Hello,

We sell science toys online and want to add a wooden solar-powered racing car, sold as a kit for children from eight. We expect 20,000 kits a year. The packed kit should cost us no more than €7.

The child should build it alone, with no glue or soldering and at most one small screwdriver. Most of our returns are cars that arrive broken, or that don't run because something was put together slightly wrong. Please design against both. The kit ships in our existing carton, 250 x 170 x 60 mm.

It has to look like an open-wheeled racing car with a proper cockpit. Finished, it should stay within 210 mm long, 115 mm wide and 105 mm high, and weigh no more than 130 g. It needn't steer, since races are run in straight lanes.

There must be no batteries. We want a 2 V car that draws about 0.1 W when running. On a smooth, level floor in full sun it should do at least 0.6 m/s, and it must still start in half that sun. Our customers live in cloudy places.

Children will also push it by hand. Allow for a hand leaning on the driver's seat with 50 N straight down, and make sure that pushing the car along doesn't harm the drive.

It must pass the toy standards EN 71 and EN 62115.

Kind regards

---

**How little the sun gives**

I start with drag, because it decides the drive. At the 130 g limit the car weighs 1.28 N. A 2 mm steel axle running dry in wood, with friction of about 0.3, costs 0.3 x 1.28 N x 1 mm = 0.38 mN m. Rolling on 32 mm tyres at a coefficient of 0.015 costs 0.015 x 1.28 N x 16 mm = 0.31 mN m. The axle therefore needs about 0.69 mN m.

A bought type 300 can motor suits 2 V. It draws 16 mA free and 52 mA at work, and stalls at 170 mA with 1.05 mN m. Driving the axle directly, it would need 16 + 154 x 0.69/1.05 = 117 mA. That is 0.23 W, and more than a 200 mA panel gives in half sun. With a reduction of 3.8 to 1 at 80% efficiency, the working torque of 0.245 mN m becomes 0.75 mN m at the axle, for 2 V x 52 mA = 0.10 W. In half sun, 100 mA still gives about 1.7 mN m to start with. Speed is 1,760/3.8 = 463 rpm, or 0.78 m/s on these tyres.

A worm would reduce more in one step, but it can lock when a child pushes the car. Ordinary teeth let the wheels turn the motor.

**Where the motor stands**

The obvious layout is a motor lying on the deck, parallel to the axle, with two spur gears. Its shaft would be 45 mm above the floor and the axle is at 16 mm. A 5 mm pinion would then need a gear of nearly 27 mm radius, which would go through the floor. Slung under the deck, the round can would need a cradle, and it would run into the axle: the gears' centres would be 12 mm apart, and the can and the axle need 12.2 + 1 = 13.2 mm.

So the motor stands upright with its flat face on the deck and its shaft pointing down. A 10-tooth pinion of module 0.5 meshes with a 38-tooth crown gear, 20 mm across, on the rear axle. The motor's boss centres it in a 6.3 mm hole that the pinion also passes. Two M2 screws go in from below, on the side away from the crown gear, where a driver can reach.

The teeth engage by only 1.0 mm, so a child can't be left to set the gear by eye. The rear axle has a headed shoulder, 3.6 mm across, and the crown gear is pushed on until it stops there. Tooth thrust presses it the same way. The gear slides freely along the wire and grips only on a short 2.15 mm knurl.

A moulded cover encloses both gears: a drum round the crown gear, open only at the gear's smooth back, and a well round the pinion. The motor's screws, 6 mm long, clamp its flange under the deck and stay in reach beside it. The drum hangs 4.2 mm off the floor.

The wheels set themselves too. Each has a blind bore that bottoms on the axle's end and pushes a collar ahead of it. The axle lengths, 90 mm in front and 96 mm behind, leave 0.2 mm of float at each collar. The blind bores also cover the wire's ends, which the toy standard will look at.

**Keeping the panel out of shade**

The panel is bought: 60 x 65 mm, four cells in series, potted in resin. One shaded cell chokes all four, so I don't want it low behind the seat, where the headrest would shade it. It sits on a mast with its underside 58 mm above the deck, about 16 mm over the headrest. Mast and bulkhead cross in half slots and brace each other. A small platform and a pad of double-sided foam tape hold the panel.

Its leads end in a keyed two-pole plug, and the motor's leads in the socket. Joined the wrong way round, the car would run backward and come back as faulty. Resin over the solder joints takes the pull on the leads. Nothing else is electrical; shade or the pulled plug stops the car.

**Wood that grips without glue**

All the body pieces come from one 3 mm plywood, laser cut. The laser needs no cutting tools and leaves sharp inside corners for the tabs, where a router leaves radii. Slots are 2.92 mm wide, 0.08 mm tighter than the sheet.

Plywood sold as 3 mm runs from 2.8 to 3.2 mm. With one fixed slot, a thin sheet would rattle by 0.12 mm and a thick one would be squeezed by 0.28 mm. The sheets are therefore gauged in 0.05 mm steps, each gauge has its own cutting programs, and a kit comes from one sheet.

The side rails close in toward the nose at 8.5°, so the seat back crosses them at a slant. Its square-cut slots are 3.40 mm wide for that reason.

Four equal brackets slide into the deck from behind and carry the axles in plain 2.4 mm holes. Running pressure there is below 0.1 MPa, so bushes would add cost for nothing.

**A hand on the seat**

The seat back stands on both rails, and the rails stand on the deck. The 50 N lands 64.5 mm behind the front axle, on a wheelbase of 121 mm. If the rails helped nothing, the deck would see about 1,380 N mm at the rear rail mortises, where 41 mm of width is left: 22 MPa. The pierced arms beside the front wheels see about 11 MPa. Each rear wheel takes 13.3 N, about 11 mm outside the middle of its bracket, which puts 146/0.785 = 186 MPa in the 2 mm axle. Drawn C45 yields only above 500 MPa, which leaves room for the knurl under the crown gear too.

**The moulded pieces**

At 80,000 wheels a year, one mould for all four positions pays. Wheels and gear cover are polypropylene, tyres thermoplastic rubber and collars polyethylene. The crown gear is acetal and the pinion nylon, a pair that runs dry. The starting pull is 3.2 mN m/16 mm = 0.2 N. With at least half of the car's 1 N on the rear tyres, they need friction of 0.4, which rubber gives on a clean floor.

**Building it**

The factory builds the running gear. The front brackets go in first, then the front axle through them. The crown gear is pushed down the rear axle on the bench, the cover is slipped over it, a bracket is threaded on each end, and the set slides in from behind. Collars and wheels follow. The motor comes after the wheels, so that no pressing force passes through the teeth. Once the gears have been tried, the deck is packed with all this in place. The child adds bulkhead, rails, seat, engine cover and mast, followed by dashboard, nose, spoiler and panel. The plug is joined last. For service, the spoiler slides off to the rear with its struts. Then two screws free the motor, which lifts until its shaft clears the deck and comes out the same way. The cover stays on the axle, and the screws must pass through it again.

**Against the brief**

- Size: met, at 188 x 101 x 94 mm against 210 x 115 x 105.
- Mass: met, at about 100 g by estimate, against 130 g.
- 2 V and about 0.1 W: to be tested; the sums give 0.104 W, on the same assumed friction as the speed.
- No batteries: met.
- Looks: met; the wheels stand clear of the body, and the cockpit has a seat, dashboard and steering wheel.
- Speed: to be tested; the sums give 0.78 m/s against 0.6, but they rest on an assumed friction in the wood.
- Half sun: to be tested; the sums leave more than twice the torque needed.
- 50 N on the seat: to be tested, since plywood varies and is much weaker across its face grain. The deck bends lengthwise and its front arms crosswise, so I must lay down the grain's direction and compare both stresses with the sheet's strength.
- Pushing by hand: to be tested; the wheels can turn the motor, but I have no figure for the teeth under a hard shove. It has to be worked out from the rotor's inertia.
- Carton: met. The wood covers roughly 250 cm², so two panels of 240 x 160 mm, cut from one sheet, hold it. Together they are at most 6.4 mm thick, and the deck packed with its wheels and motor, 153 x 101 mm, stands 46.3 mm high, which makes 53 of the 60 mm.
- Arriving broken: to be tested, by dropping the packed carton.
- Built slightly wrong: to be tested, by children building it. Stops set the gear and the wheels, and the plug is keyed. A child could put the driven axle in turned round, and the car would then run backward. The only warning would be that the gear covers the motor's screws, and a deck laid upside down would take even that away. So the factory fits the driven axle in the deck and sees at the trial which way the wheels turn; they also show the child which side is up.
- No glue or soldering, one screwdriver: met for soldering and tools, since the leads plug together and the child has no screws to drive. The panel sticks on tape. That the wood holds without glue isn't shown: the joints' grip must be measured, and the 0.08 mm corrected if they slip.
- Built by the child alone: to be tested, with children of eight. I estimate 60 to 80 N to push a wheel home, and 120 N at the tight end of the tolerances, which needs an adult. A looser bore would risk losing wheels. The factory therefore presses on all four, and the pinion too, which grips the motor's shaft as tightly. That leaves the child the wooden joints, for whose grip I have no figure. The factory's labour has to be counted in the €7.
- EN 71 and EN 62115: to be tested. A stalled tooth pushes with only 1.05/2.5 = 0.4 N. That is the motor alone: a child who leans on the car while pushing it drives the teeth much harder, and bare teeth could nip a finger. The cover keeps fingers out, at the cost of one more piece: the widest gap into it, round the crown gear's back, is 10.8 - 10.1 = 0.7 mm.
- €7: not costed; pieces, moulds, labour and packing have to be priced for 20,000 kits a year before release. One plywood without cutting tools, equal brackets and wheels, and bare wooden bearings all serve it.

The weak spot is gear depth. The float takes 0.2 mm each way, and the scatter of the pieces may take as much again. At the deep end of the float 0.11 mm of backlash is left, and another 0.2 mm of depth takes 2 x 0.2 x tan 20° = 0.15 mm, so such teeth would bind. The scatter must be added up from the pieces' tolerances, and the float or the backlash changed to suit. The factory therefore tries each driven axle in its deck with the motor that stays there, at both ends of the float, and holds back any whose teeth skip or bind.

design.py (build123d, millimetres) builds the pieces and their assembly, and ends with product, the parts list, where each made piece names the folder of its shop programs. Its other words: bodies: what moves as one, the first standing still; joins: how the copies of a body hold; joints: a tree, each at 0 in the pose drawn; couples: gears, screws, belts and cables; rolls: how it runs on the floor; cables: drawn only; order: each copy with the way it comes from, and how far; show: about six seconds of the product at work; along: threaded on before the wire is fixed; yearly: how many are made in a year; spec: the ratings, loads, sizes and flows of such a product; drives: what moves each axis; tolerances: datums, sizes and fits that matter, by piece. Part 1 of 2:

FILE: design.py
"""Solar racing car kit: slot-together plywood body, solar panel, can motor and crown gear drive.

x runs across the car to the driver's left, y to the rear from the front axle, z up from the floor.
"""
from math import acos, atan, cos, degrees, radians, sin, tan

from build123d import *


# Basswood plywood and its joints. The sheets are gauged and sorted, each gauge has its own programs, and a kit comes from one sheet
PLY = 3  # as gauged, 2.8 to 3.2: slot widths and tab heights follow it; tab widths, holes, end float and mesh stay as they are
GAUGE_STEP = 0.05
FIT = 0.08  # slots are this much tighter than what they grip
SLOT = PLY - FIT
TAB = 10
LEAD_IN = 0.4  # on tab ends and slot mouths

# Running gear
WHEELBASE = 121
TYRE_R, TYRE_W = 16, 11.5
AXLE_D = 2
AXLE_HOLE = 2.4  # the axles run straight in the wood, at 0.06 MPa and 0.06 m/s
# Wheels and crown gear slide freely on the wire, and grip 0.1 tight on short straight knurls, which are drawn plain at their crests
END_KNURL = 3  # in each wheel; its crests are flush with the wire, so that gear and collars pass unscored
GEAR_KNURL, GEAR_KNURL_D = 2, 2.15  # in the crown gear
GEAR_STOP_D, GEAR_STOP_L, GEAR_STOP_R = 3.6, 0.8, 0.2  # headed shoulder on the rear axle, sunk in the crown gear's back
SLIP_BORE = 2.05  # the crown gear, and the guide in each wheel
PRESS_BORE = 1.9  # the wheels' and the pinion's seats on their knurls
SEAT_BAND = 0.045  # each way, on the moulded bores that grip a knurl
COLLAR_BORE = 1.98  # a light grip on the plain wire, since the wheel backs the collar
BORE_LEAD = 0.3
AXLE_DROP = 17  # from the top of the deck
DECK = TYRE_R + AXLE_DROP
BRACKET_W, BRACKET_HEAD, BRACKET_FOOT = 15, 6.5, 20.5
FRONT_BRACKET_X, REAR_BRACKET_X = 32.3, 35.3  # their outer faces, which the collars run against
COLLAR_D, COLLAR_L = 5.5, 4
END_FLOAT = 0.2  # at each collar, with both wheels pressed home on the axle's ends

# Chassis plate: half outlines, as (x, y) or (x, y, corner radius)
CHASSIS_FRONT, CHASSIS_REAR = -8.5, 135
CHASSIS = [(0, CHASSIS_FRONT), (12, CHASSIS_FRONT), (35.3, -7, 4), (35.3, 7.5), (15, 15.5), (25, 77.5), (43.5, 92, 6),
           (43.5, 100), (38.3, 104, 3), (38.3, 128.5), (22, CHASSIS_REAR), (0, CHASSIS_REAR)]
WISHBONE_WINDOWS = [[(13, 3.5, 0.8), (25, 3.5, 0.8), (25, 8, 0.8), (14.5, 12, 1.2)],
                    [(12, -3.5, 0.8), (25, -2, 0.8), (25, 1, 0.8), (12.5, 1, 0.8)]]

# Side rails: they close in toward the nose. Heights are above the deck
RAIL_X, RAIL_ANGLE = 7.2, 8.5  # middle of the rail at the front axle
RAIL_TABS = (9.5, 75)  # along the rail
RAIL_PEAK = 9.5  # behind the nose, along its slope
COCKPIT_FRONT, COCKPIT_REAR, COCKPIT_H = 36.5, 55, 11.3
ARMREST_FRONT, ARMREST_H = 59, 22.7
SKEW = PLY / 2 * sin(radians(RAIL_ANGLE))  # how far a rail's faces lie ahead of and behind its middle

# Nose, dashboard and steering: sizes from the nose's upper rear edge, along its slope and square to it
NOSE_Y, NOSE_H, NOSE_ANGLE = 17, 22.8, 24
NOSE = [(0, -54.5), (41.5, -48, 4), (42.8, -34.3), (37.5, -36.5), (11.5, -33.8, 3.5), (15.5, 0), (0, 0)]
NOSE_TAB, NOSE_TAB_AT = 5, -7.7
DASH_FOOT, DASH_LAP = -13.5, -8.3
DASH = [(0, DASH_FOOT), (15.7, DASH_FOOT, 1.5), (17.5, -3.7, 2.5), (27.7, -3.7, 0.8), (28.7, 3.2, 3.5), (21.5, 3.2, 2),
        (18.5, 0.6), (15.5, 3.2, 2), (0, 3.2)]
COLUMN_AT, COLUMN_H, COLUMN_REACH = -7, 8, 11
COLUMN_ROOT, COLUMN_TAB = 6, 4  # its tabs in the dashboard and in the steering wheel
STEERING_H, STEERING_R, STEERING_END_R = 13, 10, 4.5

# Seat
SEAT_Y, SEAT_LAP, SEAT_H = 63, 18, 12
SEAT_LEG = 12.5  # lower edge outside the rails
SEAT_APRON = 6  # lower edge between the rails
SEAT_SIDE = [(23.3, SEAT_LEG), (23.3, 23.5, 3.3), (18.3, 24.3, 1.2), (18.3, 33.5, 5), (6, 33.5)]
HEADREST = [(9.3, 35, 3), (9.3, 41, 3), (0, 42.7, 22)]
SEAT_BASE = [(0, -16, 30), (9.5, -14.5, 0.8), (11.5, 0), (0, 0)]

# Bulkhead, engine cover, mast and platform
BULKHEAD_Y, BULKHEAD_H = 92.5, 44.5
BULKHEAD = [(0, 0), (24.7, 0), (14.6, BULKHEAD_H, 10), (0, BULKHEAD_H)]
BULKHEAD_TAB, BULKHEAD_TAB_X = 8, 14
COVER_H, COVER_ANGLE = 13.5, 19
COVER_GAP = 0.2  # behind the seat back
TENON_Y, TENON_W = 86.5, 4.5  # the mast's tenon in the cover
MAST_Y = BULKHEAD_Y + PLY / 2
MAST_FOOT, MAST_LAP, MAST_H = 13, 29, 54
MAST_FOOT_W, MAST_TOP_W = 23, 18.5
MAST_TAB = 14
PLATFORM_W, PLATFORM_L = 22, 27
PAD_W, PAD_L, PAD_T, PAD_R = 20, 25, 1, 1  # double-sided foam tape

# Spoiler
STRUT_X, STRUT_Y, STRUT_W = 20, 130, 12.5
STRUT_FOOT, STRUT_KNEE, STRUT_LEAN = 7, 2.7, 14.5
SPOILER_H, SPOILER_TAB = 26, 7
SPOILER = [(0, -11.5), (42.5, -7.5, 7), (42.5, 11), (36, 8.5), (0, 8.5)]

# Wheel and tyre: z from the inner side
RIM_R, RIM_WALL, RIM_DRAFT = 13.6, 1.1, 0.15
SIDEWALL_T, LIP_R, LIP_T = 1.2, 11.7, 1
SPOKES, SPOKE_BACK, SPOKE_CROWN, SPOKE_TIP, HUB_CAP_R = 5, 8.3, 11.2, 9.4, 4
FORK_WINDOW = [(0, 4, 1.2), (2.3, 7.5, 5), (2.9, 12)]  # half outlines, with y along the radius
SPOKE_WINDOW = [(0, 3.8, 0.5), (3.2, 12)]
LUG_D, LUG_DEPTH, LUG_AT = 1.3, 0.5, 3.1
BOSS_D, BOSS_SINK, BOSS_BORE_DEPTH = 4.8, 0.5, 8.5
RIB_T, RIB_FOOT = 1.1, 2
ROOT_R = 0.5  # in the inside corners of the mouldings
TYRE_STRETCH = 0.35  # on the radius of seat and lip
SHOULDER_R = 1.8
TREAD_BLOCKS, TREAD_ROW, TREAD_ZIGZAG, GROOVE_W, GROOVE_DEPTH = 20, 2.6, 1, 0.6, 0.4
SIDEWALL_RING_R, SIDEWALL_RING_W, SIDEWALL_RING_DEPTH = 12.3, 0.3, 0.15

# The axles bottom in the wheels' bores, so their lengths set the end float
WHEEL_AT = END_FLOAT + COLLAR_L - BOSS_SINK  # from the bracket's outer face
FRONT_AXLE_L, REAR_AXLE_L = (2 * (x + WHEEL_AT + BOSS_SINK + BOSS_BORE_DEPTH) for x in (FRONT_BRACKET_X, REAR_BRACKET_X))

# Gears: 20 degree involute pinion and crown gear, 3.8 to 1, with teeth that engage 1 mm. The axle's shoulder locates the crown gear.
# Under power the teeth push the axle to the shallow end of its float (contact ratio 1.2); at the deep end 0.1 of backlash is left
MODULE, PRESSURE_ANGLE, PINION_TEETH, CROWN_TEETH = 0.5, 20, 10, 38  # tooth counts
RATIO = CROWN_TEETH / PINION_TEETH
PINION_TIP_R, PINION_ROOT_R, PINION_TOOTH, PINION_L = 3.1, 1.7, 0.82, 5
PINION_NECK = 0.45  # the teeth are undercut for the crown gear's tips
PINION_PITCH_R = MODULE * PINION_TEETH / 2
PINION_BASE_R = PINION_PITCH_R * cos(radians(PRESSURE_ANGLE))
BACKLASH = 0.26  # at the pitch circle; it grows toward the rim, where the flanks lie flatter
TOOTH_FILLET, CROWN_FILLET, TOOTH_CHAMFER = 0.15, 0.1, 0.4
CROWN_R, CROWN_INNER_R, CROWN_L, CROWN_WEB, CROWN_HUB_D = 10, 9.1, 4.5, 1.2, 5.5
CROWN_RECESS_D = GEAR_STOP_D + 0.2
CROWN_TIP, CROWN_ROOT = 2.1, 3.5  # from the pinion's axis
CROWN_X = -CROWN_TIP - CROWN_L  # its back, on the rear axle
GEAR_KNURL_X = CROWN_X + (GEAR_STOP_L + CROWN_L) / 2  # the middle of its bore

# Motor, type 300: z from its mounting face, the shaft points down
MOTOR_D, MOTOR_L, MOTOR_SHAFT_L = 24.4, 12.8, 10.5
MOTOR_BOSS_D, MOTOR_BOSS_L, MOTOR_PILOT = 6.2, 1.7, 6.3  # the bearing boss centres the motor in the deck
MOTOR_HOLES, MOTOR_HOLE_R = 6, 8  # M2, on the type's 16 mm circle
MOTOR_SCREW_D, MOTOR_SCREW_L, MOTOR_SCREW_HOLE = 2, 6, 2.4
MOTOR_SCREW_ANGLES = (60, -60)  # the two holes that a driver reaches past the axle and the crown gear
SCREW_HEAD_D, SCREW_HEAD_H = 4, 1.6
MOTOR_CAP_SINK, MOTOR_CAP_BOSS = 0.4, 0.9
CAP_WINDOW_AT, CAP_HOLE_AT, CAP_RIVET_PITCH = 7.5, 5, (14, 9)
MOTOR_FACE_T, MOTOR_WALL, MOTOR_CAP_T = 2, 0.6, 1
MAGNET_BORE, MAGNET_Z, MAGNET_L = 19, 3, 6
ARMATURE_D, ARMATURE_Z, ARMATURE_L, POLES = 18.4, 4.3, 3.5, 3
COIL_AT, COIL_W, COIL_L, COIL_HEAD = 5, 6, 4.2, 1.5
COMMUTATOR_D, BRUSH_L, BRUSH_T, BRUSH_H = 3.2, 8, 0.2, 1.5
BUSH_PLAY, ROTOR_FLOAT = 0.04, 0.1
MOTOR_OUTLET_Z, MOTOR_OUTLET_L = 10.5, 1
MOTOR_FREE_MA, MOTOR_WORK_MA, MOTOR_STALL_MA = 16, 52, 170  # of the type at 2 V
MOTOR_STALL, MOTOR_RPM = 0.00105, 1760  # N m stalled, and rpm at work
MOTOR_RATED = MOTOR_STALL * (MOTOR_WORK_MA - MOTOR_FREE_MA) / (MOTOR_STALL_MA - MOTOR_FREE_MA)  # 0.045 W out of 0.104 W in
GEAR_EFFICIENCY = 0.8

# Gear cover: a drum round the crown gear, open at the gear's back, and a well round the pinion. The motor's screws clamp its flange to the deck
GUARD_T, GUARD_FLANGE_W = 1, 6
GUARD_R, GUARD_FACE_X = 10.8, -1.3  # inside the drum
GUARD_WELL_R, GUARD_WELL_L, GUARD_AXLE_HOLE = 3.7, 8, 3

# Solar panel: four cells, joined in series by a ribbon, potted in resin on a glass-fibre board; one solid
PANEL_W, PANEL_L = 60, 65
BOARD_T, RESIN_T, RESIN_EDGE = 1.2, 1.7, 3.5
RIBBON_W, RIBBON_T = 3, 0.15
CELLS, SEAM_W, SEAM_DEPTH = 4, 0.4, 0.1
SOLDER_AT = [(-18, -16), (-18, -11)]  # plus and minus
BEAD_W, BEAD_H = 5, 1.2  # resin over the two joints takes the leads' pull
PANEL_Z = DECK + MAST_H + PLY + PAD_T

# Leads, and a keyed in-line connector of 1.25 mm pitch, without its crimps
LEAD_D, PIN_PITCH = 0.9, 1.25
PLUG_W, PLUG_T, PLUG_L, PLUG_DEPTH = 3.8, 2.6, 5.5, 2.5
SOCKET_W, SOCKET_T, SOCKET_L = 5.4, 4, 5.5
CATCH_W, CATCH_L, CATCH_H = 2.2, 1.2, 0.3  # the socket's window, and the barb that stands in it
FLUTE_W, FLUTE_L, FLUTE_DEPTH = 0.6, 1.8, 0.3
KEY_W, KEY_H, PIN_D, PIN_L, PORT_W, PORT_DEPTH = 1, 0.4, 0.35, 2, 1, 0.8
CONNECTOR_AT, CONNECTOR_TURN = (-35.2, 120, 60), (-17, -10, -35)
LEAD_COLOURS = ("red", "black")  # plus and minus
PANEL_LOOP = [(-28, 88, 87), (-31.5, 97, 83), (-36.5, 115.5, 82.5), (-38, 124, 76)]
MOTOR_LOOP = [(-33, 120, 49), (-29, 121, 38.5), (-24.5, 112, 35), (-16, 106, 38), (-5, 103, 42)]

SIDES = (1, -1)  # left, right
NOSE_FRAME = Pos(0, NOSE_Y, DECK + NOSE_H) * Rot(NOSE_ANGLE, 0, 0)
COVER_Y = BULKHEAD_Y - PLY * sin(radians(COVER_ANGLE))
COVER_L = (COVER_Y - SEAT_Y - PLY - COVER_GAP) / cos(radians(COVER_ANGLE))
CONNECTOR = Pos(CONNECTOR_AT) * Rot(*CONNECTOR_TURN)


def outline(corners):
    """A flat shape through corners (x, y), rounded where they are (x, y, radius)."""
    with BuildSketch() as shape:
        Polygon(*(corner[:2] for corner in corners), align=None)
        for x, y, *radius in corners:
            if radius:
                fillet(shape.vertices().sort_by_distance((x, y, 0))[0], radius[0])
    return shape.sketch


def both_sides(half):
    """The corners of a half outline, followed by their mirror images across x = 0."""
    return [*half, *((-x, *rest) for x, *rest in reversed(half) if x)]


def tab(width, reach=PLY):
    """A tab that stands out along +y, with its corners led in."""
    return outline(both_sides([(width / 2, 0), (width / 2, reach - LEAD_IN), (width / 2 - LEAD_IN, reach)]))


def half_slot(width, depth):
    """A slot from its floor at the origin to its led-in mouth at y = depth."""
    mouth = width / 2 + LEAD_IN
    return outline(both_sides([(width / 2, 0), (width / 2, depth - LEAD_IN), (mouth, depth), (mouth, depth + PLY)]))


def motor_hole(angle):
    """Where a tapped hole lies in the motor's face."""
    return MOTOR_HOLE_R * cos(radians(angle)), MOTOR_HOLE_R * sin(radians(angle))


def rail_x(y):
    """Where the middle of the left rail crosses y."""
    return RAIL_X + y * tan(radians(RAIL_ANGLE))


def along_rail(y):
    return y / cos(radians(RAIL_ANGLE))


def from_nose(along, above):
    """y, and height above the deck, of a point that is given from the nose's upper rear edge."""
    point = (NOSE_FRAME * Pos(0, along, above)).position
    return point.Y, point.Z - DECK


def cover_height(y, above):
    """Height above the deck, at y, of the engine cover's underside or of a face that far above it."""
    slope = radians(COVER_ANGLE)
    return COVER_H + (COVER_Y - y) * tan(slope) + above / cos(slope)


def rail_crossing(front_y, rear_y):
    """Middle and width of a square-cut slot that grips a rail from front_y to rear_y."""
    inner, outer = rail_x(front_y) - along_rail(PLY / 2), rail_x(rear_y) + along_rail(PLY / 2)
    return (inner + outer) / 2, outer - inner - FIT


def make_chassis():
    with BuildPart() as chassis:
        with BuildSketch():
            add(outline(both_sides(CHASSIS)))
            for side in SIDES:
                for window in WISHBONE_WINDOWS:
                    add(outline([(side * x, y, r) for x, y, r in window]), mode=Mode.SUBTRACT)
                # Mortises for the rails and the bulkhead
                with Locations(Pos(side * RAIL_X, 0) * Rot(0, 0, -side * RAIL_ANGLE)):
                    with Locations(*((0, at) for at in RAIL_TABS)):
                        Rectangle(SLOT, TAB - FIT, mode=Mode.SUBTRACT)
                with Locations((side * BULKHEAD_TAB_X, MAST_Y)):
                    Rectangle(BULKHEAD_TAB - FIT, SLOT, mode=Mode.SUBTRACT)
                # Half slots for the axle brackets and the struts, open to the rear
                with Locations((side * (FRONT_BRACKET_X - PLY / 2), 0), (side * (REAR_BRACKET_X - PLY / 2), WHEELBASE)):
                    add(half_slot(SLOT, BRACKET_W / 2 + 1), mode=Mode.SUBTRACT)
                with Locations((side * STRUT_X, STRUT_Y)):
                    add(half_slot(SLOT, CHASSIS_REAR - STRUT_Y), mode=Mode.SUBTRACT)
            # The motor's pilot hole and screw holes
            with Locations((0, WHEELBASE)):
                Circle(MOTOR_PILOT / 2, mode=Mode.SUBTRACT)
                with Locations(*map(motor_hole, MOTOR_SCREW_ANGLES)):
                    Circle(MOTOR_SCREW_HOLE / 2, mode=Mode.SUBTRACT)
        extrude(amount=PLY)
    return chassis.part


def make_axle_bracket():
    with BuildPart() as bracket:
        with BuildSketch():
            with Locations((0, (BRACKET_HEAD - BRACKET_FOOT) / 2)):
                SlotOverall(BRACKET_HEAD + BRACKET_FOOT, BRACKET_W, rotation=90)
            with Locations(Pos(0, -PLY / 2) * Rot(0, 0, 90)):
                add(half_slot(SLOT, BRACKET_W / 2), mode=Mode.SUBTRACT)
            with Locations((0, -AXLE_DROP)):
                Circle(AXLE_HOLE / 2, mode=Mode.SUBTRACT)
        extrude(amount=PLY)
    return bracket.part


def make_side_rail():
    slope = radians(NOSE_ANGLE)
    top = -PLY - SKEW * sin(slope)  # the edge that the nose lies on
    slack = SKEW * cos(slope) - FIT / 2  # the dashboard crosses at a slant

    def sloped(along, above):
        y, height = from_nose(along, above)
        return along_rail(y), height

    def under_cover(y):
        return along_rail(y - SKEW), cover_height(y, 0)

    tip = (CHASSIS_FRONT - from_nose(0, top)[0]) / cos(slope)
    tab_front, tab_rear, tab_top = NOSE_TAB_AT - NOSE_TAB / 2, NOSE_TAB_AT + NOSE_TAB / 2, top + PLY
    lap = DASH_LAP - SKEW * sin(slope)
    seat_slot = along_rail(PLY + 2 * SKEW) - FIT
    with BuildPart() as rail:
        with BuildSketch():
            add(outline([(along_rail(CHASSIS_FRONT), 0), (along_rail(BULKHEAD_Y - SKEW), 0), under_cover(BULKHEAD_Y),
                         under_cover(SEAT_Y + PLY), (along_rail(SEAT_Y), ARMREST_H), (ARMREST_FRONT, ARMREST_H, 0.8),
                         (COCKPIT_REAR, COCKPIT_H, 4), (COCKPIT_FRONT, COCKPIT_H, 2), (*sloped(RAIL_PEAK, top), 1),
                         sloped(tip, top)]))
            add(outline([sloped(tab_front, top - 1), sloped(tab_rear, top - 1), (*sloped(tab_rear, tab_top), LEAD_IN),
                         (*sloped(tab_front, tab_top), LEAD_IN)]))
            with Locations(*(Pos(at, 0) * Rot(0, 0, 180) for at in RAIL_TABS)):
                add(tab(TAB))
            # Half slots for the dashboard and the seat back
            add(outline([sloped(-slack, lap), sloped(PLY + slack, lap), sloped(PLY + slack, top - LEAD_IN),
                         sloped(PLY + slack + 2 * LEAD_IN, top + LEAD_IN), sloped(-slack - 2 * LEAD_IN, top + LEAD_IN),
                         sloped(-slack, top - LEAD_IN)]), mode=Mode.SUBTRACT)
            with Locations((along_rail(SEAT_Y + PLY / 2), SEAT_LAP)):
                add(half_slot(seat_slot, ARMREST_H - SEAT_LAP - LEAD_IN), mode=Mode.SUBTRACT)
        extrude(amount=PLY)
    return rail.part


def make_nose():
    splay, slope = tan(radians(RAIL_ANGLE)), radians(NOSE_ANGLE)
    turn = atan(splay * cos(slope))  # of the rails' tabs, seen square to the nose
    slot_x = rail_x(from_nose(NOSE_TAB_AT, -PLY / 2)[0])
    with BuildPart() as nose:
        with BuildSketch():
            add(outline(both_sides(NOSE)))
            with Locations(*(Pos(side * slot_x, NOSE_TAB_AT) * Rot(0, 0, -side * degrees(turn)) for side in SIDES)):
                Rectangle(PLY * (1 + splay * sin(slope)) - FIT, NOSE_TAB / cos(turn) - FIT, mode=Mode.SUBTRACT)
        extrude(amount=PLY)
    return nose.part


def make_dashboard():
    slot_x, slot_w = rail_crossing(from_nose(0, DASH_LAP)[0], from_nose(PLY, DASH_FOOT + LEAD_IN)[0])
    with BuildPart() as dashboard:
        with BuildSketch():
            add(outline(both_sides(DASH)))
            with Locations(*(Pos(side * slot_x, DASH_LAP) * Rot(0, 0, 180) for side in SIDES)):
                add(half_slot(slot_w, DASH_LAP - DASH_FOOT), mode=Mode.SUBTRACT)
            with Locations((0, COLUMN_AT)):
                Rectangle(SLOT, COLUMN_ROOT - FIT, mode=Mode.SUBTRACT)
        extrude(amount=PLY)
    return dashboard.part


def make_steering_column():
    with BuildPart() as column:
        with BuildSketch():
            with Locations((PLY, 0)):
                Rectangle(COLUMN_REACH - PLY, COLUMN_H, align=(Align.MIN, Align.CENTER))
            with Locations(Pos(PLY, 0) * Rot(0, 0, 90)):
                add(tab(COLUMN_ROOT))
            with Locations(Pos(COLUMN_REACH, 0) * Rot(0, 0, -90)):
                add(tab(COLUMN_TAB))
        extrude(amount=PLY)
    return column.part


def make_steering_wheel():
    with BuildPart() as wheel:
        with BuildSketch() as oval:
            with Locations((0, STEERING_H / 2 - STEERING_R)):
                Circle(STEERING_R)
            with Locations((0, STEERING_R - STEERING_H / 2)):
                Circle(STEERING_R, mode=Mode.INTERSECT)
            fillet(oval.vertices().filter_by(lambda v: abs(v.Y) < 0.01), STEERING_END_R)
            Rectangle(SLOT, COLUMN_TAB - FIT, mode=Mode.SUBTRACT)
        extrude(amount=PLY)
    return wheel.part


def make_seat_back():
    slot_x, slot_w = rail_crossing(SEAT_Y, SEAT_Y + PLY)
    apron_x = slot_x - slot_w / 2 - LEAD_IN
    with BuildPart() as seat:
        with BuildSketch():
            add(outline(both_sides([(apron_x - 2, SEAT_APRON, 2), (apron_x, SEAT_LEG), *SEAT_SIDE, *HEADREST])))
            with Locations(*(Pos(side * slot_x, SEAT_LAP) * Rot(0, 0, 180) for side in SIDES)):
                add(half_slot(slot_w, SEAT_LAP - SEAT_LEG), mode=Mode.SUBTRACT)
            with Locations((0, SEAT_H - PLY / 2)):
                Rectangle(TAB - FIT, SLOT, mode=Mode.SUBTRACT)
        extrude(amount=PLY)
    return seat.part


def make_seat_base():
    with BuildPart() as base:
        with BuildSketch():
            add(outline(both_sides(SEAT_BASE)))
            add(tab(TAB))
        extrude(amount=PLY)
    return base.part


def make_bulkhead():
    with BuildPart() as bulkhead:
        with BuildSketch():
            add(outline(both_sides(BULKHEAD)))
            with Locations(*(Pos(side * BULKHEAD_TAB_X, 0) * Rot(0, 0, 180) for side in SIDES)):
                add(tab(BULKHEAD_TAB))
            with Locations((0, MAST_LAP)):
                add(half_slot(SLOT, BULKHEAD_H - MAST_LAP), mode=Mode.SUBTRACT)
        extrude(amount=PLY)
    return bulkhead.part


def make_engine_cover():
    slope = radians(COVER_ANGLE)
    front_y = COVER_Y - COVER_L * cos(slope)
    with BuildPart() as cover:
        with BuildSketch():
            add(outline(both_sides([(rail_x(front_y) + PLY / 2, -COVER_L), (rail_x(COVER_Y) + PLY / 2, 0)])))
            with Locations((0, (TENON_Y - COVER_Y - PLY / 2 * sin(slope)) / cos(slope))):
                Rectangle(SLOT, TENON_W / cos(slope) + PLY * tan(slope) - FIT, mode=Mode.SUBTRACT)
        extrude(amount=PLY)
    return cover.part


def make_mast():
    def on_cover(y):
        return y - MAST_Y, cover_height(y, PLY)

    with BuildPart() as mast:
        with BuildSketch():
            # The front leg stands on the engine cover and holds it down, the rear one hangs behind the bulkhead
            add(outline([on_cover(MAST_Y - MAST_FOOT_W / 2), on_cover(MAST_Y), (0, MAST_FOOT), (MAST_FOOT_W / 2, MAST_FOOT),
                         (MAST_TOP_W / 2, MAST_H), (-MAST_TOP_W / 2, MAST_H)]))
            with Locations((0, MAST_H)):
                add(tab(MAST_TAB))
            with Locations(Pos(TENON_Y - MAST_Y, MAST_LAP) * Rot(0, 0, 180)):
                add(tab(TENON_W, MAST_LAP - MAST_FOOT - 1))
            with Locations(Pos(0, MAST_LAP) * Rot(0, 0, 180)):
                add(half_slot(SLOT, MAST_LAP - MAST_FOOT), mode=Mode.SUBTRACT)
        extrude(amount=PLY)
    return mast.part


def make_panel_platform():
    with BuildPart() as platform:
        with BuildSketch():
            Rectangle(PLATFORM_W, PLATFORM_L)
            Rectangle(SLOT, MAST_TAB - FIT, mode=Mode.SUBTRACT)
        extrude(amount=PLY)
    return platform.part


def make_spoiler_strut():
    half = STRUT_W / 2
    with BuildPart() as strut:
        with BuildSketch():
            add(outline([(-half, -STRUT_FOOT), (half, -STRUT_FOOT), (half, STRUT_KNEE, 10), (STRUT_LEAN + half, SPOILER_H),
                         (STRUT_LEAN - half, SPOILER_H), (-half, STRUT_KNEE)]))
            with Locations((STRUT_LEAN, SPOILER_H)):
                add(tab(SPOILER_TAB))
            with Locations(Pos(0, -PLY / 2) * Rot(0, 0, 90)):
                add(half_slot(SLOT, half), mode=Mode.SUBTRACT)
        extrude(amount=PLY)
    return strut.part


def make_spoiler():
    with BuildPart() as spoiler:
        with BuildSketch():
            add(outline(both_sides(SPOILER)))
            with GridLocations(2 * STRUT_X, 0, 2, 1):
                Rectangle(SLOT, SPOILER_TAB - FIT, mode=Mode.SUBTRACT)
        extrude(amount=PLY)
    return spoiler.part


def make_foam_pad():
    with BuildPart() as pad:
        with BuildSketch():
            RectangleRounded(PAD_W, PAD_L, PAD_R)
        extrude(amount=PAD_T)
    return pad.part


def pointed_rod(length):
    with BuildPart() as rod:
        Cylinder(AXLE_D / 2, length)
        chamfer(rod.edges().filter_by(GeomType.CIRCLE), BORE_LEAD)
    return rod.part


def make_front_axle():
    """Knurled at each end."""
    return pointed_rod(FRONT_AXLE_L)


def make_rear_axle():
    """Knurled at each end and under the crown gear, whose tooth thrust presses it on the shoulder."""
    with BuildPart() as axle:
        add(pointed_rod(REAR_AXLE_L))
        with BuildSketch(Plane.XZ):
            with Locations((0, CROWN_X)):
                add(outline([(0, 0), (GEAR_STOP_D / 2, 0, GEAR_STOP_R), (GEAR_STOP_D / 2, GEAR_STOP_L, GEAR_STOP_R), (0, GEAR_STOP_L)]))
            with Locations((0, GEAR_KNURL_X)):
                add(outline([(0, -GEAR_KNURL / 2), (GEAR_KNURL_D / 2, -GEAR_KNURL / 2), (GEAR_KNURL_D / 2, GEAR_KNURL / 2),
                             (AXLE_D / 2, GEAR_KNURL / 2 + BORE_LEAD), (0, GEAR_KNURL / 2 + BORE_LEAD)]))
        revolve(axis=Axis.Z)
    return axle.part


def through_bore(diameter, end, start=0):
    """Half section of a bore from z = start to end, led in at both ends."""
    r = diameter / 2
    return Plane.XZ * outline([(0, start), (r + BORE_LEAD, start), (r, start + BORE_LEAD), (r, end - BORE_LEAD), (r + BORE_LEAD, end), (0, end)])


def make_collar():
    with BuildPart() as collar:
        with BuildSketch():
            Circle(COLLAR_D / 2)
        extrude(amount=COLLAR_L, taper=1)
        revolve(through_bore(COLLAR_BORE, COLLAR_L), Axis.Z, mode=Mode.SUBTRACT)
    return collar.part


def make_wheel():
    shoulder, lip_bore = TYRE_W - SIDEWALL_T, LIP_R - LIP_T
    guide, bore, seat = SLIP_BORE / 2, PRESS_BORE / 2, BOSS_BORE_DEPTH - END_KNURL
    with BuildPart() as wheel:
        # Face: a crowned disc, pierced to five forked spokes
        with BuildSketch(Plane.XZ):
            with BuildLine():
                Polyline((HUB_CAP_R, SPOKE_CROWN), (0, SPOKE_CROWN), (0, SPOKE_BACK), (LIP_R, SPOKE_BACK), (LIP_R, SPOKE_TIP))
                TangentArc((HUB_CAP_R, SPOKE_CROWN), (LIP_R, SPOKE_TIP), tangent=(1, 0))
            make_face()
        revolve(axis=Axis.Z)
        with BuildSketch(Plane.XY.offset(SPOKE_BACK)):
            for window, start in ((FORK_WINDOW, 0), (SPOKE_WINDOW, 180 / SPOKES)):
                with PolarLocations(0, SPOKES, start):
                    add(outline(both_sides(window)), rotation=-90)
        extrude(amount=TYRE_W, mode=Mode.SUBTRACT)
        with BuildSketch(Plane.XY.offset(SPOKE_CROWN)):
            with PolarLocations(LUG_AT, SPOKES):
                Circle(LUG_D / 2)
        extrude(amount=-LUG_DEPTH, taper=10, mode=Mode.SUBTRACT)
        # Ribs behind the gaps between the forks
        with BuildSketch(Plane.XY.offset(SPOKE_BACK)):
            with PolarLocations(RIM_R / 2 + 0.5, SPOKES, 180 / SPOKES):
                Rectangle(RIM_R - 2, RIB_T)
        extrude(amount=RIB_FOOT - SPOKE_BACK, taper=0.7)
        # Rim with the tyre's seat and lip, and the boss
        with BuildSketch(Plane.XZ):
            add(outline([(RIM_R - RIM_WALL, 0), (RIM_R, 0), (RIM_R - RIM_DRAFT, shoulder, ROOT_R), (LIP_R, shoulder), (LIP_R - 0.05, TYRE_W, 0.3),
                         (lip_bore, TYRE_W, 0.3), (lip_bore - 0.1, SPOKE_BACK), (RIM_R - RIM_WALL - RIM_DRAFT, SPOKE_BACK, ROOT_R)]))
            add(outline([(0, BOSS_SINK), (BOSS_D / 2 - RIM_DRAFT, BOSS_SINK), (BOSS_D / 2, SPOKE_BACK, ROOT_R), (BOSS_D / 2 + 2 * ROOT_R, SPOKE_BACK),
                         (0, SPOKE_BACK + ROOT_R)]))
        revolve(axis=Axis.Z)
        # Blind bore: a guide, the knurl's seat, and the floor that stops on the axle's end
        with BuildSketch(Plane.XZ):
            with Locations((0, BOSS_SINK)):
                add(outline([(0, 0), (guide + BORE_LEAD, 0), (guide, BORE_LEAD), (guide, seat - BORE_LEAD), (bore, seat),
                             (bore, BOSS_BORE_DEPTH), (0, BOSS_BORE_DEPTH)]))
        revolve(axis=Axis.Z, mode=Mode.SUBTRACT)
    return wheel.part


def make_tyre():
    seat, lip, shoulder = RIM_R - TYRE_STRETCH, LIP_R - TYRE_STRETCH, TYRE_W - SIDEWALL_T
    rows = [TYRE_W / 2 + k * TREAD_ROW for k in (-1, 0, 1)]

    def section(sink):
        return Plane.XZ * outline([(seat, 0), (TYRE_R - sink, 0, SHOULDER_R), (TYRE_R - sink, TYRE_W, SHOULDER_R),
                                   (lip, TYRE_W), (lip, shoulder), (seat, shoulder)])

    zigzag = [(TREAD_ZIGZAG * (k % 2 - 0.5), z) for k, z in enumerate([-0.5, *rows, TYRE_W + 0.5])]
    with BuildPart() as tyre:
        revolve(section(0), Axis.Z)
        # Tread: zigzag grooves across, three grooves round, and the carcass as their floor
        groove = outline([*((y + GROOVE_W / 2, z) for y, z in zigzag), *((y - GROOVE_W / 2, z) for y, z in reversed(zigzag))])
        extrude([(Rot(0, 0, 360 * (k + 0.5) / TREAD_BLOCKS) * Plane.YZ.offset(TYRE_R - 2).location * groove).face() for k in range(TREAD_BLOCKS)],
                amount=3, mode=Mode.SUBTRACT)
        with BuildSketch(Plane.XZ):
            with Locations(*((TYRE_R, z) for z in rows)):
                Rectangle(2, GROOVE_W)
        revolve(axis=Axis.Z, mode=Mode.SUBTRACT)
        revolve(section(GROOVE_DEPTH), Axis.Z)
        # Ring on the outer sidewall
        with BuildSketch(Plane.XZ):
            with Locations((SIDEWALL_RING_R, TYRE_W)):
                Rectangle(SIDEWALL_RING_W, 2 * SIDEWALL_RING_DEPTH)
        revolve(axis=Axis.Z, mode=Mode.SUBTRACT)
    return tyre.part


def pinion_half_angle(radius):
    """Half the angle that a pinion tooth takes up at this radius."""
    def involute(r):
        angle = acos(min(PINION_BASE_R / r, 1))
        return tan(angle) - angle
    return PINION_TOOTH / (2 * PINION_PITCH_R) + involute(PINION_PITCH_R) - involute(radius)


def make_pinion():
    def flank(radius, side):
        return radius * cos(pinion_half_angle(radius)), side * radius * sin(pinion_half_angle(radius))

    radii = [PINION_BASE_R + (PINION_TIP_R - PINION_BASE_R) * (k / 4) ** 2 for k in range(5)]
    with BuildSketch() as tooth:
        with BuildLine():
            for side in SIDES:
                Spline(*(flank(r, side) for r in radii))
                Polyline((0, 0), (PINION_ROOT_R - 0.05, side * PINION_NECK / 2), flank(PINION_BASE_R, side))
            ThreePointArc(flank(PINION_TIP_R, 1), (PINION_TIP_R, 0), flank(PINION_TIP_R, -1))
        make_face()
    with BuildPart() as pinion:
        with BuildSketch() as teeth:
            Circle(PINION_ROOT_R)
            with PolarLocations(0, PINION_TEETH):
                add(tooth.sketch)
            fillet(teeth.vertices().group_by(lambda v: round(Vector(v).length, 2))[0], TOOTH_FILLET)
        extrude(amount=PINION_L)
        revolve(through_bore(PRESS_BORE, PINION_L), Axis.Z, mode=Mode.SUBTRACT)
        # The teeth are chamfered at the end that goes through the deck and into mesh
        with BuildSketch(Plane.XZ):
            with Locations((PINION_TIP_R, PINION_L)):
                add(outline([(-TOOTH_CHAMFER, 0), (TOOTH_CHAMFER, -2 * TOOTH_CHAMFER), (TOOTH_CHAMFER, 0)]))
        revolve(axis=Axis.Z, mode=Mode.SUBTRACT)
    return pinion.part


def crown_gap(radius):
    """The gap between two crown teeth at this radius: that of the rack which the pinion would drive there."""
    rolling = radius / RATIO
    flank = tan(acos(PINION_BASE_R / rolling))
    half = rolling * pinion_half_angle(rolling) + BACKLASH / 2 * max(1, flank / tan(radians(PRESSURE_ANGLE)))
    root, tip = [(half + (rolling - depth) * flank, CROWN_L + CROWN_TIP - depth) for depth in (CROWN_ROOT, CROWN_TIP - 0.05)]
    return Plane.YZ.offset(radius) * outline(both_sides([(*root, CROWN_FILLET), tip]))


def make_crown_gear():
    recess = CROWN_RECESS_D / 2
    gap = loft([crown_gap(r) for r in (CROWN_INNER_R - 0.1, PINION_PITCH_R * RATIO, CROWN_R + 0.05)], ruled=True)
    with BuildPart() as gear:
        with BuildSketch(Plane.XZ):
            add(outline([(0, 0), (CROWN_R + 0.08, 0), (CROWN_R, CROWN_L - TOOTH_CHAMFER), (CROWN_R - TOOTH_CHAMFER, CROWN_L),
                         (CROWN_INNER_R, CROWN_L), (CROWN_INNER_R - 0.07, CROWN_WEB, ROOT_R), (CROWN_HUB_D / 2 + 0.1, CROWN_WEB, ROOT_R),
                         (CROWN_HUB_D / 2, CROWN_L), (0, CROWN_L)]))
        revolve(axis=Axis.Z)
        with PolarLocations(0, CROWN_TEETH):
            add(gap, mode=Mode.SUBTRACT)
        # Bore, and the recess whose floor stops on the axle's shoulder
        revolve(through_bore(SLIP_BORE, CROWN_L, start=GEAR_STOP_L), Axis.Z, mode=Mode.SUBTRACT)
        with BuildSketch(Plane.XZ):
            add(outline([(0, 0), (recess + BORE_LEAD, 0), (recess, BORE_LEAD), (recess, GEAR_STOP_L), (0, GEAR_STOP_L)]))
        revolve(axis=Axis.Z, mode=Mode.SUBTRACT)
    return gear.part


def make_gear_cover():
    """z from the deck's underside, with the pinion's axis at the origin."""
    axle_z, drum_l = PLY - AXLE_DROP, GUARD_FACE_X - CROWN_X
    screw_x, screw_y = motor_hole(MOTOR_SCREW_ANGLES[0])
    with BuildPart() as cover:
        # Drum, well and flange
        with BuildSketch(Plane.YZ.offset(CROWN_X)):
            with Locations((0, axle_z)):
                Circle(GUARD_R + GUARD_T)
        extrude(amount=drum_l + GUARD_T)
        with BuildSketch():
            Circle(GUARD_WELL_R + GUARD_T)
        extrude(amount=-GUARD_WELL_L - GUARD_T)
        with BuildSketch():
            with Locations((screw_x, 0)):
                SlotOverall(2 * screw_y + GUARD_FLANGE_W, GUARD_FLANGE_W, rotation=90)
        extrude(amount=-GUARD_T)
        # Room for the crown gear, the axle, the pinion and the screws
        with BuildSketch(Plane.YZ.offset(CROWN_X)):
            with Locations((0, axle_z)):
                Circle(GUARD_R)
        extrude(amount=drum_l, mode=Mode.SUBTRACT)
        with BuildSketch(Plane.YZ.offset(CROWN_X)):
            with Locations((0, axle_z)):
                Circle(GUARD_AXLE_HOLE / 2)
        extrude(amount=drum_l + GUARD_T, mode=Mode.SUBTRACT)
        with BuildSketch():
            Circle(GUARD_WELL_R)
            with Locations(*map(motor_hole, MOTOR_SCREW_ANGLES)):
                Circle(MOTOR_SCREW_HOLE / 2)
        extrude(amount=-GUARD_WELL_L, mode=Mode.SUBTRACT)
    return cover.part


def make_motor():
    """Can, end cap, ring magnet, brushes and the two bushes."""
    can, cap = MOTOR_D / 2, MOTOR_L - MOTOR_CAP_SINK
    room, roof, bush, boss = can - MOTOR_WALL, cap - MOTOR_CAP_T, (AXLE_D + BUSH_PLAY) / 2, MOTOR_BOSS_D / 2
    with BuildPart() as motor:
        with BuildSketch(Plane.XZ):
            add(outline([(bush, -MOTOR_BOSS_L), (boss, -MOTOR_BOSS_L, 0.5), (boss, 0), (can, 0, 0.8), (can, MOTOR_L), (room, MOTOR_L), (room, cap),
                         (boss, cap), (boss - 0.5, cap + MOTOR_CAP_BOSS, 0.6), (0, cap + MOTOR_CAP_BOSS), (0, cap), (bush, cap), (bush, roof),
                         (room, roof), (room, MAGNET_Z + MAGNET_L), (MAGNET_BORE / 2, MAGNET_Z + MAGNET_L), (MAGNET_BORE / 2, MAGNET_Z),
                         (room, MAGNET_Z), (room, MOTOR_FACE_T), (bush, MOTOR_FACE_T)]))
        revolve(axis=Axis.Z)
        with PolarLocations(MOTOR_HOLE_R, MOTOR_HOLES):
            Cylinder(MOTOR_SCREW_D / 2, 2 * MOTOR_FACE_T, mode=Mode.SUBTRACT)
        with BuildSketch(Plane.XY.offset(roof)):
            with PolarLocations((COMMUTATOR_D + BUSH_PLAY + BRUSH_T) / 2, 2):
                Rectangle(BRUSH_T, BRUSH_L)
        extrude(amount=-BRUSH_H)
        # End cap: the brush holder's windows and rivets, and the four crimps of the rim
        with BuildSketch(Plane.XY.offset(cap)):
            with PolarLocations(CAP_WINDOW_AT, 2):
                RectangleRounded(3, 4, 0.6)
            with PolarLocations(CAP_HOLE_AT, 3, 30):
                Circle(0.7)
        extrude(amount=-MOTOR_CAP_T / 2, mode=Mode.SUBTRACT)
        with BuildSketch(Plane.XY.offset(cap)):
            with GridLocations(*CAP_RIVET_PITCH, 2, 2):
                Circle(1)
        extrude(amount=MOTOR_CAP_SINK / 2)
        with BuildSketch(Plane.XY.offset(MOTOR_L)):
            with PolarLocations(can, 4, 45):
                Rectangle(2, 2)
        extrude(amount=-MOTOR_CAP_SINK, mode=Mode.SUBTRACT)
        with Locations((0, -can, MOTOR_OUTLET_Z)):
            Box(4, MOTOR_OUTLET_L, 2)  # terminal block
    return motor.part


def make_motor_rotor():
    """Shaft, commutator, and the laminated poles with their coils."""
    shaft, top = AXLE_D / 2, MOTOR_L - MOTOR_CAP_SINK - ROTOR_FLOAT
    low, high = MOTOR_FACE_T + ROTOR_FLOAT, top - MOTOR_CAP_T
    with BuildPart() as rotor:
        with BuildSketch(Plane.XZ):
            add(outline([(0, -MOTOR_SHAFT_L), (shaft - BORE_LEAD, -MOTOR_SHAFT_L), (shaft, BORE_LEAD - MOTOR_SHAFT_L), (shaft, low),
                         (COMMUTATOR_D / 2, low), (COMMUTATOR_D / 2, high), (shaft, high), (shaft, top), (0, top)]))
        revolve(axis=Axis.Z)
        with BuildSketch(Plane.XY.offset(ARMATURE_Z)):
            Circle(ARMATURE_D / 2)
            Circle(ARMATURE_D / 2 - 1.2, mode=Mode.SUBTRACT)
            with PolarLocations(ARMATURE_D / 2, POLES, 180 / POLES):
                Rectangle(4, 2, mode=Mode.SUBTRACT)
            with PolarLocations(ARMATURE_D / 4, POLES):
                Rectangle(ARMATURE_D / 2 - 1, 2)
        extrude(amount=ARMATURE_L)
        with BuildSketch(Plane.XY.offset(ARMATURE_Z - COIL_HEAD)):
            with PolarLocations(COIL_AT, POLES):
                RectangleRounded(COIL_L, COIL_W, 1)
        extrude(amount=ARMATURE_L + 2 * COIL_HEAD)
    return rotor.part


def make_motor_screw():
    """ISO 7045 pan head screw with a cross recess."""
    shank = MOTOR_SCREW_D / 2
    with BuildPart() as screw:
        with BuildSketch(Plane.XZ):
            add(outline([(0, -MOTOR_SCREW_L), (shank - 0.25, -MOTOR_SCREW_L), (shank, 0.25 - MOTOR_SCREW_L), (shank, 0), (SCREW_HEAD_D / 2, 0),
                         (SCREW_HEAD_D / 2, SCREW_HEAD_H, 0.9), (0, SCREW_HEAD_H)]))
        revolve(axis=Axis.Z)
        with BuildSketch(Plane.XY.offset(SCREW_HEAD_H)):
            Rectangle(2, 0.5)
            Rectangle(0.5, 2)
        extrude(amount=-1, mode=Mode.SUBTRACT)
    return screw.part


def make_solar_panel():
    top, cells_w, cells_l = BOARD_T + RESIN_T, PANEL_W - 2 * RESIN_EDGE - 1, PANEL_L - 2 * RESIN_EDGE - 1
    with BuildPart() as panel:
        for plane, half, mode in ((Plane.XZ, PANEL_W / 2, Mode.ADD), (Plane.YZ, PANEL_L / 2, Mode.INTERSECT)):
            with BuildSketch(plane):
                with BuildLine():
                    Polyline((-half, BOARD_T), (-half, 0), (half, 0), (half, BOARD_T))
                    Line((RESIN_EDGE - half, top), (half - RESIN_EDGE, top))
                    for side in SIDES:
                        TangentArc((side * (half - RESIN_EDGE), top), (side * half, BOARD_T), tangent=(side, 0))
                make_face()
            extrude(amount=PANEL_L, both=True, mode=mode)
        # The seams between the cells, and the ribbon across them
        with BuildSketch(Plane.XY.offset(top)):
            with GridLocations(0, cells_l / CELLS, 1, CELLS - 1):
                Rectangle(cells_w, SEAM_W)
        extrude(amount=-SEAM_DEPTH, mode=Mode.SUBTRACT)
        with BuildSketch(Plane.XY.offset(top - SEAM_DEPTH)):
            Rectangle(RIBBON_W, cells_l)
        extrude(amount=SEAM_DEPTH + RIBBON_T)
        with BuildSketch():
            SlotArc(Edge.make_line(*SOLDER_AT), BEAD_W)
        extrude(amount=-BEAD_H, taper=30)
    return panel.part


def plug_section():
    """The plug seen from its end, with the key that lets it in one way only."""
    return outline(both_sides([(KEY_W / 2, -PLUG_T / 2 - KEY_H), (KEY_W / 2, -PLUG_T / 2), (PLUG_W / 2, -PLUG_T / 2), (PLUG_W / 2, PLUG_T / 2)]))


def make_socket():
    floor = SOCKET_L - PLUG_DEPTH
    with BuildPart() as socket:
        with BuildSketch():
            RectangleRounded(SOCKET_W, SOCKET_T, 0.4)
        extrude(amount=SOCKET_L)
        extrude(Pos(0, 0, floor) * plug_section(), amount=PLUG_DEPTH, dir=(0, 0, 1), mode=Mode.SUBTRACT)
        with Locations((0, -SOCKET_T / 2, floor + CATCH_L / 2)):
            Box(CATCH_W, SOCKET_T - PLUG_T, CATCH_L, mode=Mode.SUBTRACT)
        with GridLocations(PIN_PITCH, 0, 2, 1):
            Box(PORT_W, PORT_W, 2 * PORT_DEPTH, mode=Mode.SUBTRACT)
            with Locations((0, 0, floor + PIN_L / 2)):
                Cylinder(PIN_D / 2, PIN_L)
    return socket.part


def make_plug():
    with BuildPart() as plug:
        extrude(plug_section(), amount=PLUG_L, dir=(0, 0, 1))
        with Locations((0, 0, PLUG_L - PORT_DEPTH / 2)):
            Box(PLUG_W + 0.6, PLUG_T, PORT_DEPTH)  # finger grip
        # Barb on the key, ramped both ways, and a flute to each side of it
        with BuildSketch(Plane.YZ):
            with Locations((-PLUG_T / 2 - KEY_H, 0)):
                add(outline([(0, 0), (0, CATCH_L), (-CATCH_H, CATCH_L - CATCH_H)]))
        extrude(amount=KEY_W / 2, both=True)
        with Locations((0, -PLUG_T / 2, PLUG_DEPTH + FLUTE_L / 2)):
            with GridLocations((PLUG_W + KEY_W) / 2, 0, 2, 1):
                Box(FLUTE_W, 2 * FLUTE_DEPTH, FLUTE_L, mode=Mode.SUBTRACT)
        with GridLocations(PIN_PITCH, 0, 2, 1):
            Cylinder(PIN_D / 2, 2 * PIN_L, mode=Mode.SUBTRACT)
            with Locations((0, 0, PLUG_L)):
                Box(PORT_W, PORT_W, 2 * PORT_DEPTH, mode=Mode.SUBTRACT)
    return plug.part


def upright(x, y):
    """The place of a plate that stands fore and aft on the deck, with its middle at x."""
    return Pos(x - PLY / 2, y, DECK) * Plane.YZ.location


def across(y):
    """The place of a plate that stands across the deck, with its front face at y."""
    return Pos(0, y + PLY, DECK) * Plane.XZ.location


def on_axle(side, x, y):
    """The place of a round piece on the axle at y, with its z pointing outward on that side."""
    return Pos(side * x, y, TYRE_R) * Rot(0, side * 90, 0)


def lead(colour, side, start, loop, end):
    """One lead of a pair, beside the pair's loop; start and end are each a point and the way that the lead runs there."""
    path = [Vector(p) for p in (start[0], *loop, end[0])]
    through = [start]
    for before, point, after in zip(path, path[1:], path[2:]):
        way = ((point - before).normalized() + (after - point).normalized()).normalized()
        through.append((point + way.cross(Plane(CONNECTOR).y_dir).normalized() * (side * LEAD_D * 0.6), way))
    return {"d": LEAD_D, "finish": f"{colour} plastic", "through": [["body", tuple(p), tuple(way)] for p, way in (*through, end)]}


def port(side, z):
    """Where a lead enters the connector, and the way from the panel toward the motor."""
    return (CONNECTOR * Pos(side * PIN_PITCH / 2, 0, z)).position, -Plane(CONNECTOR).z_dir

# Each bracket's outer face as (side, x, y): front left, front right, rear left, rear right
STATIONS = [(side, x, y) for x, y in ((FRONT_BRACKET_X, 0), (REAR_BRACKET_X, WHEELBASE)) for side in SIDES]
MOTOR = Pos(0, WHEELBASE, DECK)

if __name__ == "__main__":
    bracket, rail, strut, collar = make_axle_bracket(), make_side_rail(), make_spoiler_strut(), make_collar()
    wheel, tyre, screw = make_wheel(), make_tyre(), make_motor_screw()
    assembly = Compound(children=[
        Pos(0, 0, DECK - PLY) * make_chassis(),  # Chassis-1
        *[upright(side * (x - PLY / 2), y) * bracket for side, x, y in STATIONS],  # Axle bracket
        *[Pos(side * RAIL_X, 0, 0) * Rot(0, 0, -side * RAIL_ANGLE) * upright(0, 0) * rail for side in SIDES],  # Side rail
        NOSE_FRAME * Pos(0, 0, -PLY) * make_nose(),  # Nose-1
        NOSE_FRAME * Pos(0, PLY, 0) * Plane.XZ.location * make_dashboard(),  # Dashboard-1
        NOSE_FRAME * Pos(-PLY / 2, 0, COLUMN_AT) * Plane.YZ.location * make_steering_column(),  # Steering column-1
        NOSE_FRAME * Pos(0, COLUMN_REACH + PLY, COLUMN_AT) * Plane.XZ.location * make_steering_wheel(),  # Steering wheel-1
        across(SEAT_Y) * make_seat_back(),  # Seat back-1
        Pos(0, SEAT_Y, DECK + SEAT_H - PLY) * make_seat_base(),  # Seat base-1
        across(BULKHEAD_Y) * make_bulkhead(),  # Bulkhead-1
        Pos(0, COVER_Y, DECK + COVER_H) * Rot(-COVER_ANGLE, 0, 0) * make_engine_cover(),  # Engine cover-1
        upright(0, MAST_Y) * make_mast(),  # Mast-1
        Pos(0, MAST_Y, DECK + MAST_H) * make_panel_platform(),  # Panel platform-1
        *[upright(side * STRUT_X, STRUT_Y) * strut for side in SIDES],  # Spoiler strut
        Pos(0, STRUT_Y + STRUT_LEAN, DECK + SPOILER_H) * make_spoiler(),  # Spoiler-1
        on_axle(1, 0, 0) * make_front_axle(),  # Front axle-1
        on_axle(1, 0, WHEELBASE) * make_rear_axle(),  # Rear axle-1
        *[on_axle(side, x + END_FLOAT, y) * collar for side, x, y in STATIONS],  # Collar
        *[on_axle(side, x + WHEEL_AT, y) * wheel for side, x, y in STATIONS],  # Wheel
        *[on_axle(side, x + WHEEL_AT, y) * tyre for side, x, y in STATIONS],  # Tyre
        on_axle(1, CROWN_X, WHEELBASE) * make_crown_gear(),  # Crown gear-1
        MOTOR * make_motor(),  # Motor-1
        MOTOR * make_motor_rotor(),  # Motor rotor-1
        MOTOR * Pos(0, 0, PINION_L - MOTOR_SHAFT_L) * Rot(0, 180, 0) * make_pinion(),  # Pinion-1
        MOTOR * Pos(0, 0, -PLY) * make_gear_cover(),  # Gear cover-1
        *[MOTOR * Pos(*motor_hole(angle), -PLY - GUARD_T) * Rot(180, 0, 0) * screw for angle in MOTOR_SCREW_ANGLES],  # Motor screw
        Pos(0, MAST_Y, PANEL_Z - PAD_T) * make_foam_pad(),  # Foam pad-1
        Pos(0, MAST_Y, PANEL_Z) * make_solar_panel(),  # Solar panel-1
        CONNECTOR * make_socket(),  # Socket-1
        CONNECTOR * Pos(0, 0, SOCKET_L - PLUG_DEPTH) * make_plug(),  # Plug-1
    ])

WOODEN = ["Chassis", "Axle bracket", "Side rail", "Nose", "Dashboard", "Steering column", "Steering wheel", "Seat back", "Seat base",
          "Bulkhead", "Engine cover", "Mast", "Panel platform", "Spoiler strut", "Spoiler"]
MOTOR_UNIT = "solar motor type 300, 2 V 52 mA, 24.4 x 12.8, knurled shaft, with leads"
CONNECTOR_UNIT = "in-line connector, 2 poles, 1.25 mm pitch, 1 A"
NOSE_ALONG = (0, cos(radians(NOSE_ANGLE)), sin(radians(NOSE_ANGLE)))
NOSE_UP = (0, -sin(radians(NOSE_ANGLE)), cos(radians(NOSE_ANGLE)))
UP, DOWN, REARWARD, FORWARD = (0, 0, 1), (0, 0, -1), (0, 1, 0), (0, -1, 0)

product = {
    "name": "Wooden solar car kit",
    "yearly": 20000,
    "pieces": {
        **{name: {"folder": name.lower().replace(" ", "_"), "material": "plywood", "finish": "plywood"} for name in WOODEN},
        "Front axle": {"folder": "front_axle", "material": "steel C45", "finish": "nickel"},
        "Rear axle": {"folder": "rear_axle", "material": "steel C45", "finish": "nickel"},
        "Collar": {"folder": "collar", "material": "HDPE", "finish": "#e8501a plastic"},
        "Wheel": {"folder": "wheel", "material": "PP", "finish": "white plastic"},
        "Tyre": {"folder": "tyre", "material": "TPE", "finish": "black rubber"},
        "Crown gear": {"folder": "crown_gear", "material": "acetal (POM)", "finish": "white plastic"},
        "Pinion": {"folder": "pinion", "material": "PA6", "finish": "white plastic"},
        "Gear cover": {"folder": "gear_cover", "material": "PP", "finish": "white plastic"},
        "Foam pad": {"folder": "foam_pad", "material": "foam", "finish": "white foam"},
        "Motor": {"bought": MOTOR_UNIT, "material": "steel", "finish": "zinc steel", "grams": 15,
                  "threads": [{"male": False, "d": MOTOR_SCREW_D, "pitch": 0.4, "from": [*motor_hole(angle), 0],
                               "to": [*motor_hole(angle), MOTOR_FACE_T]} for angle in range(0, 360, 360 // MOTOR_HOLES)]},
        "Motor rotor": {"bought": MOTOR_UNIT, "material": "steel", "finish": "steel", "grams": 5},
        "Motor screw": {"bought": f"ISO7045 M{MOTOR_SCREW_D}x{MOTOR_SCREW_L} with locking patch"},
        "Solar panel": {"bought": "solar panel 60 x 65, 2 V 200 mA, with potted leads", "material": "FR4", "finish": "#2e323c plastic", "grams": 15},
        "Socket": {"bought": CONNECTOR_UNIT, "material": "PA6", "finish": "white plastic", "grams": 0.15},
        "Plug": {"bought": CONNECTOR_UNIT, "material": "PA6", "finish": "white plastic", "grams": 0.1},
    },
    "tolerances": {name: {"features": [{"at": [0, 0, z], "d": bore, "size": [-SEAT_BAND, SEAT_BAND]}]} for name, z, bore in (
        ("Wheel", BOSS_SINK + BOSS_BORE_DEPTH - END_KNURL / 2, PRESS_BORE),
        ("Crown gear", GEAR_KNURL_X - CROWN_X, SLIP_BORE),
        ("Pinion", PINION_L / 2, PRESS_BORE))},
    "bodies": {
        "body": ["Chassis-1"],
        "front wheels": ["Front axle-1", *(f"{name}-{k}" for name in ("Collar", "Wheel", "Tyre") for k in (1, 2))],
        "rear wheels": ["Rear axle-1", "Crown gear-1", *(f"{name}-{k}" for name in ("Collar", "Wheel", "Tyre") for k in (3, 4))],
        "rotor": ["Motor rotor-1", "Pinion-1"],
    },
    "joins": [
        *([f"Axle bracket-{k}", "Chassis-1", "press"] for k in (1, 2, 3, 4)),
        *([f"Side rail-{k}", other, "press"] for k in (1, 2) for other in ("Chassis-1", "Nose-1", "Dashboard-1", "Seat back-1")),
        *([f"Spoiler strut-{k}", other, "press"] for k in (1, 2) for other in ("Chassis-1", "Spoiler-1")),
        ["Steering column-1", "Dashboard-1", "press"],
        ["Steering column-1", "Steering wheel-1", "press"],
        ["Seat base-1", "Seat back-1", "press"],
        ["Bulkhead-1", "Chassis-1", "press"],
        *(["Mast-1", other, "press"] for other in ("Bulkhead-1", "Engine cover-1", "Panel platform-1")),
        # The pad is self-adhesive on both faces
        ["Foam pad-1", "Panel platform-1", "glue"],
        ["Foam pad-1", "Solar panel-1", "glue"],
        *(["Front axle-1", f"{name}-{k}", "press"] for name in ("Collar", "Wheel") for k in (1, 2)),
        *(["Rear axle-1", f"{name}-{k}", "press"] for name in ("Collar", "Wheel") for k in (3, 4)),
        # The tyres are stretched on
        *([f"Wheel-{k}", f"Tyre-{k}", "press"] for k in (1, 2, 3, 4)),
        ["Rear axle-1", "Crown gear-1", "press"],
        ["Motor rotor-1", "Pinion-1", "press"],
    ],
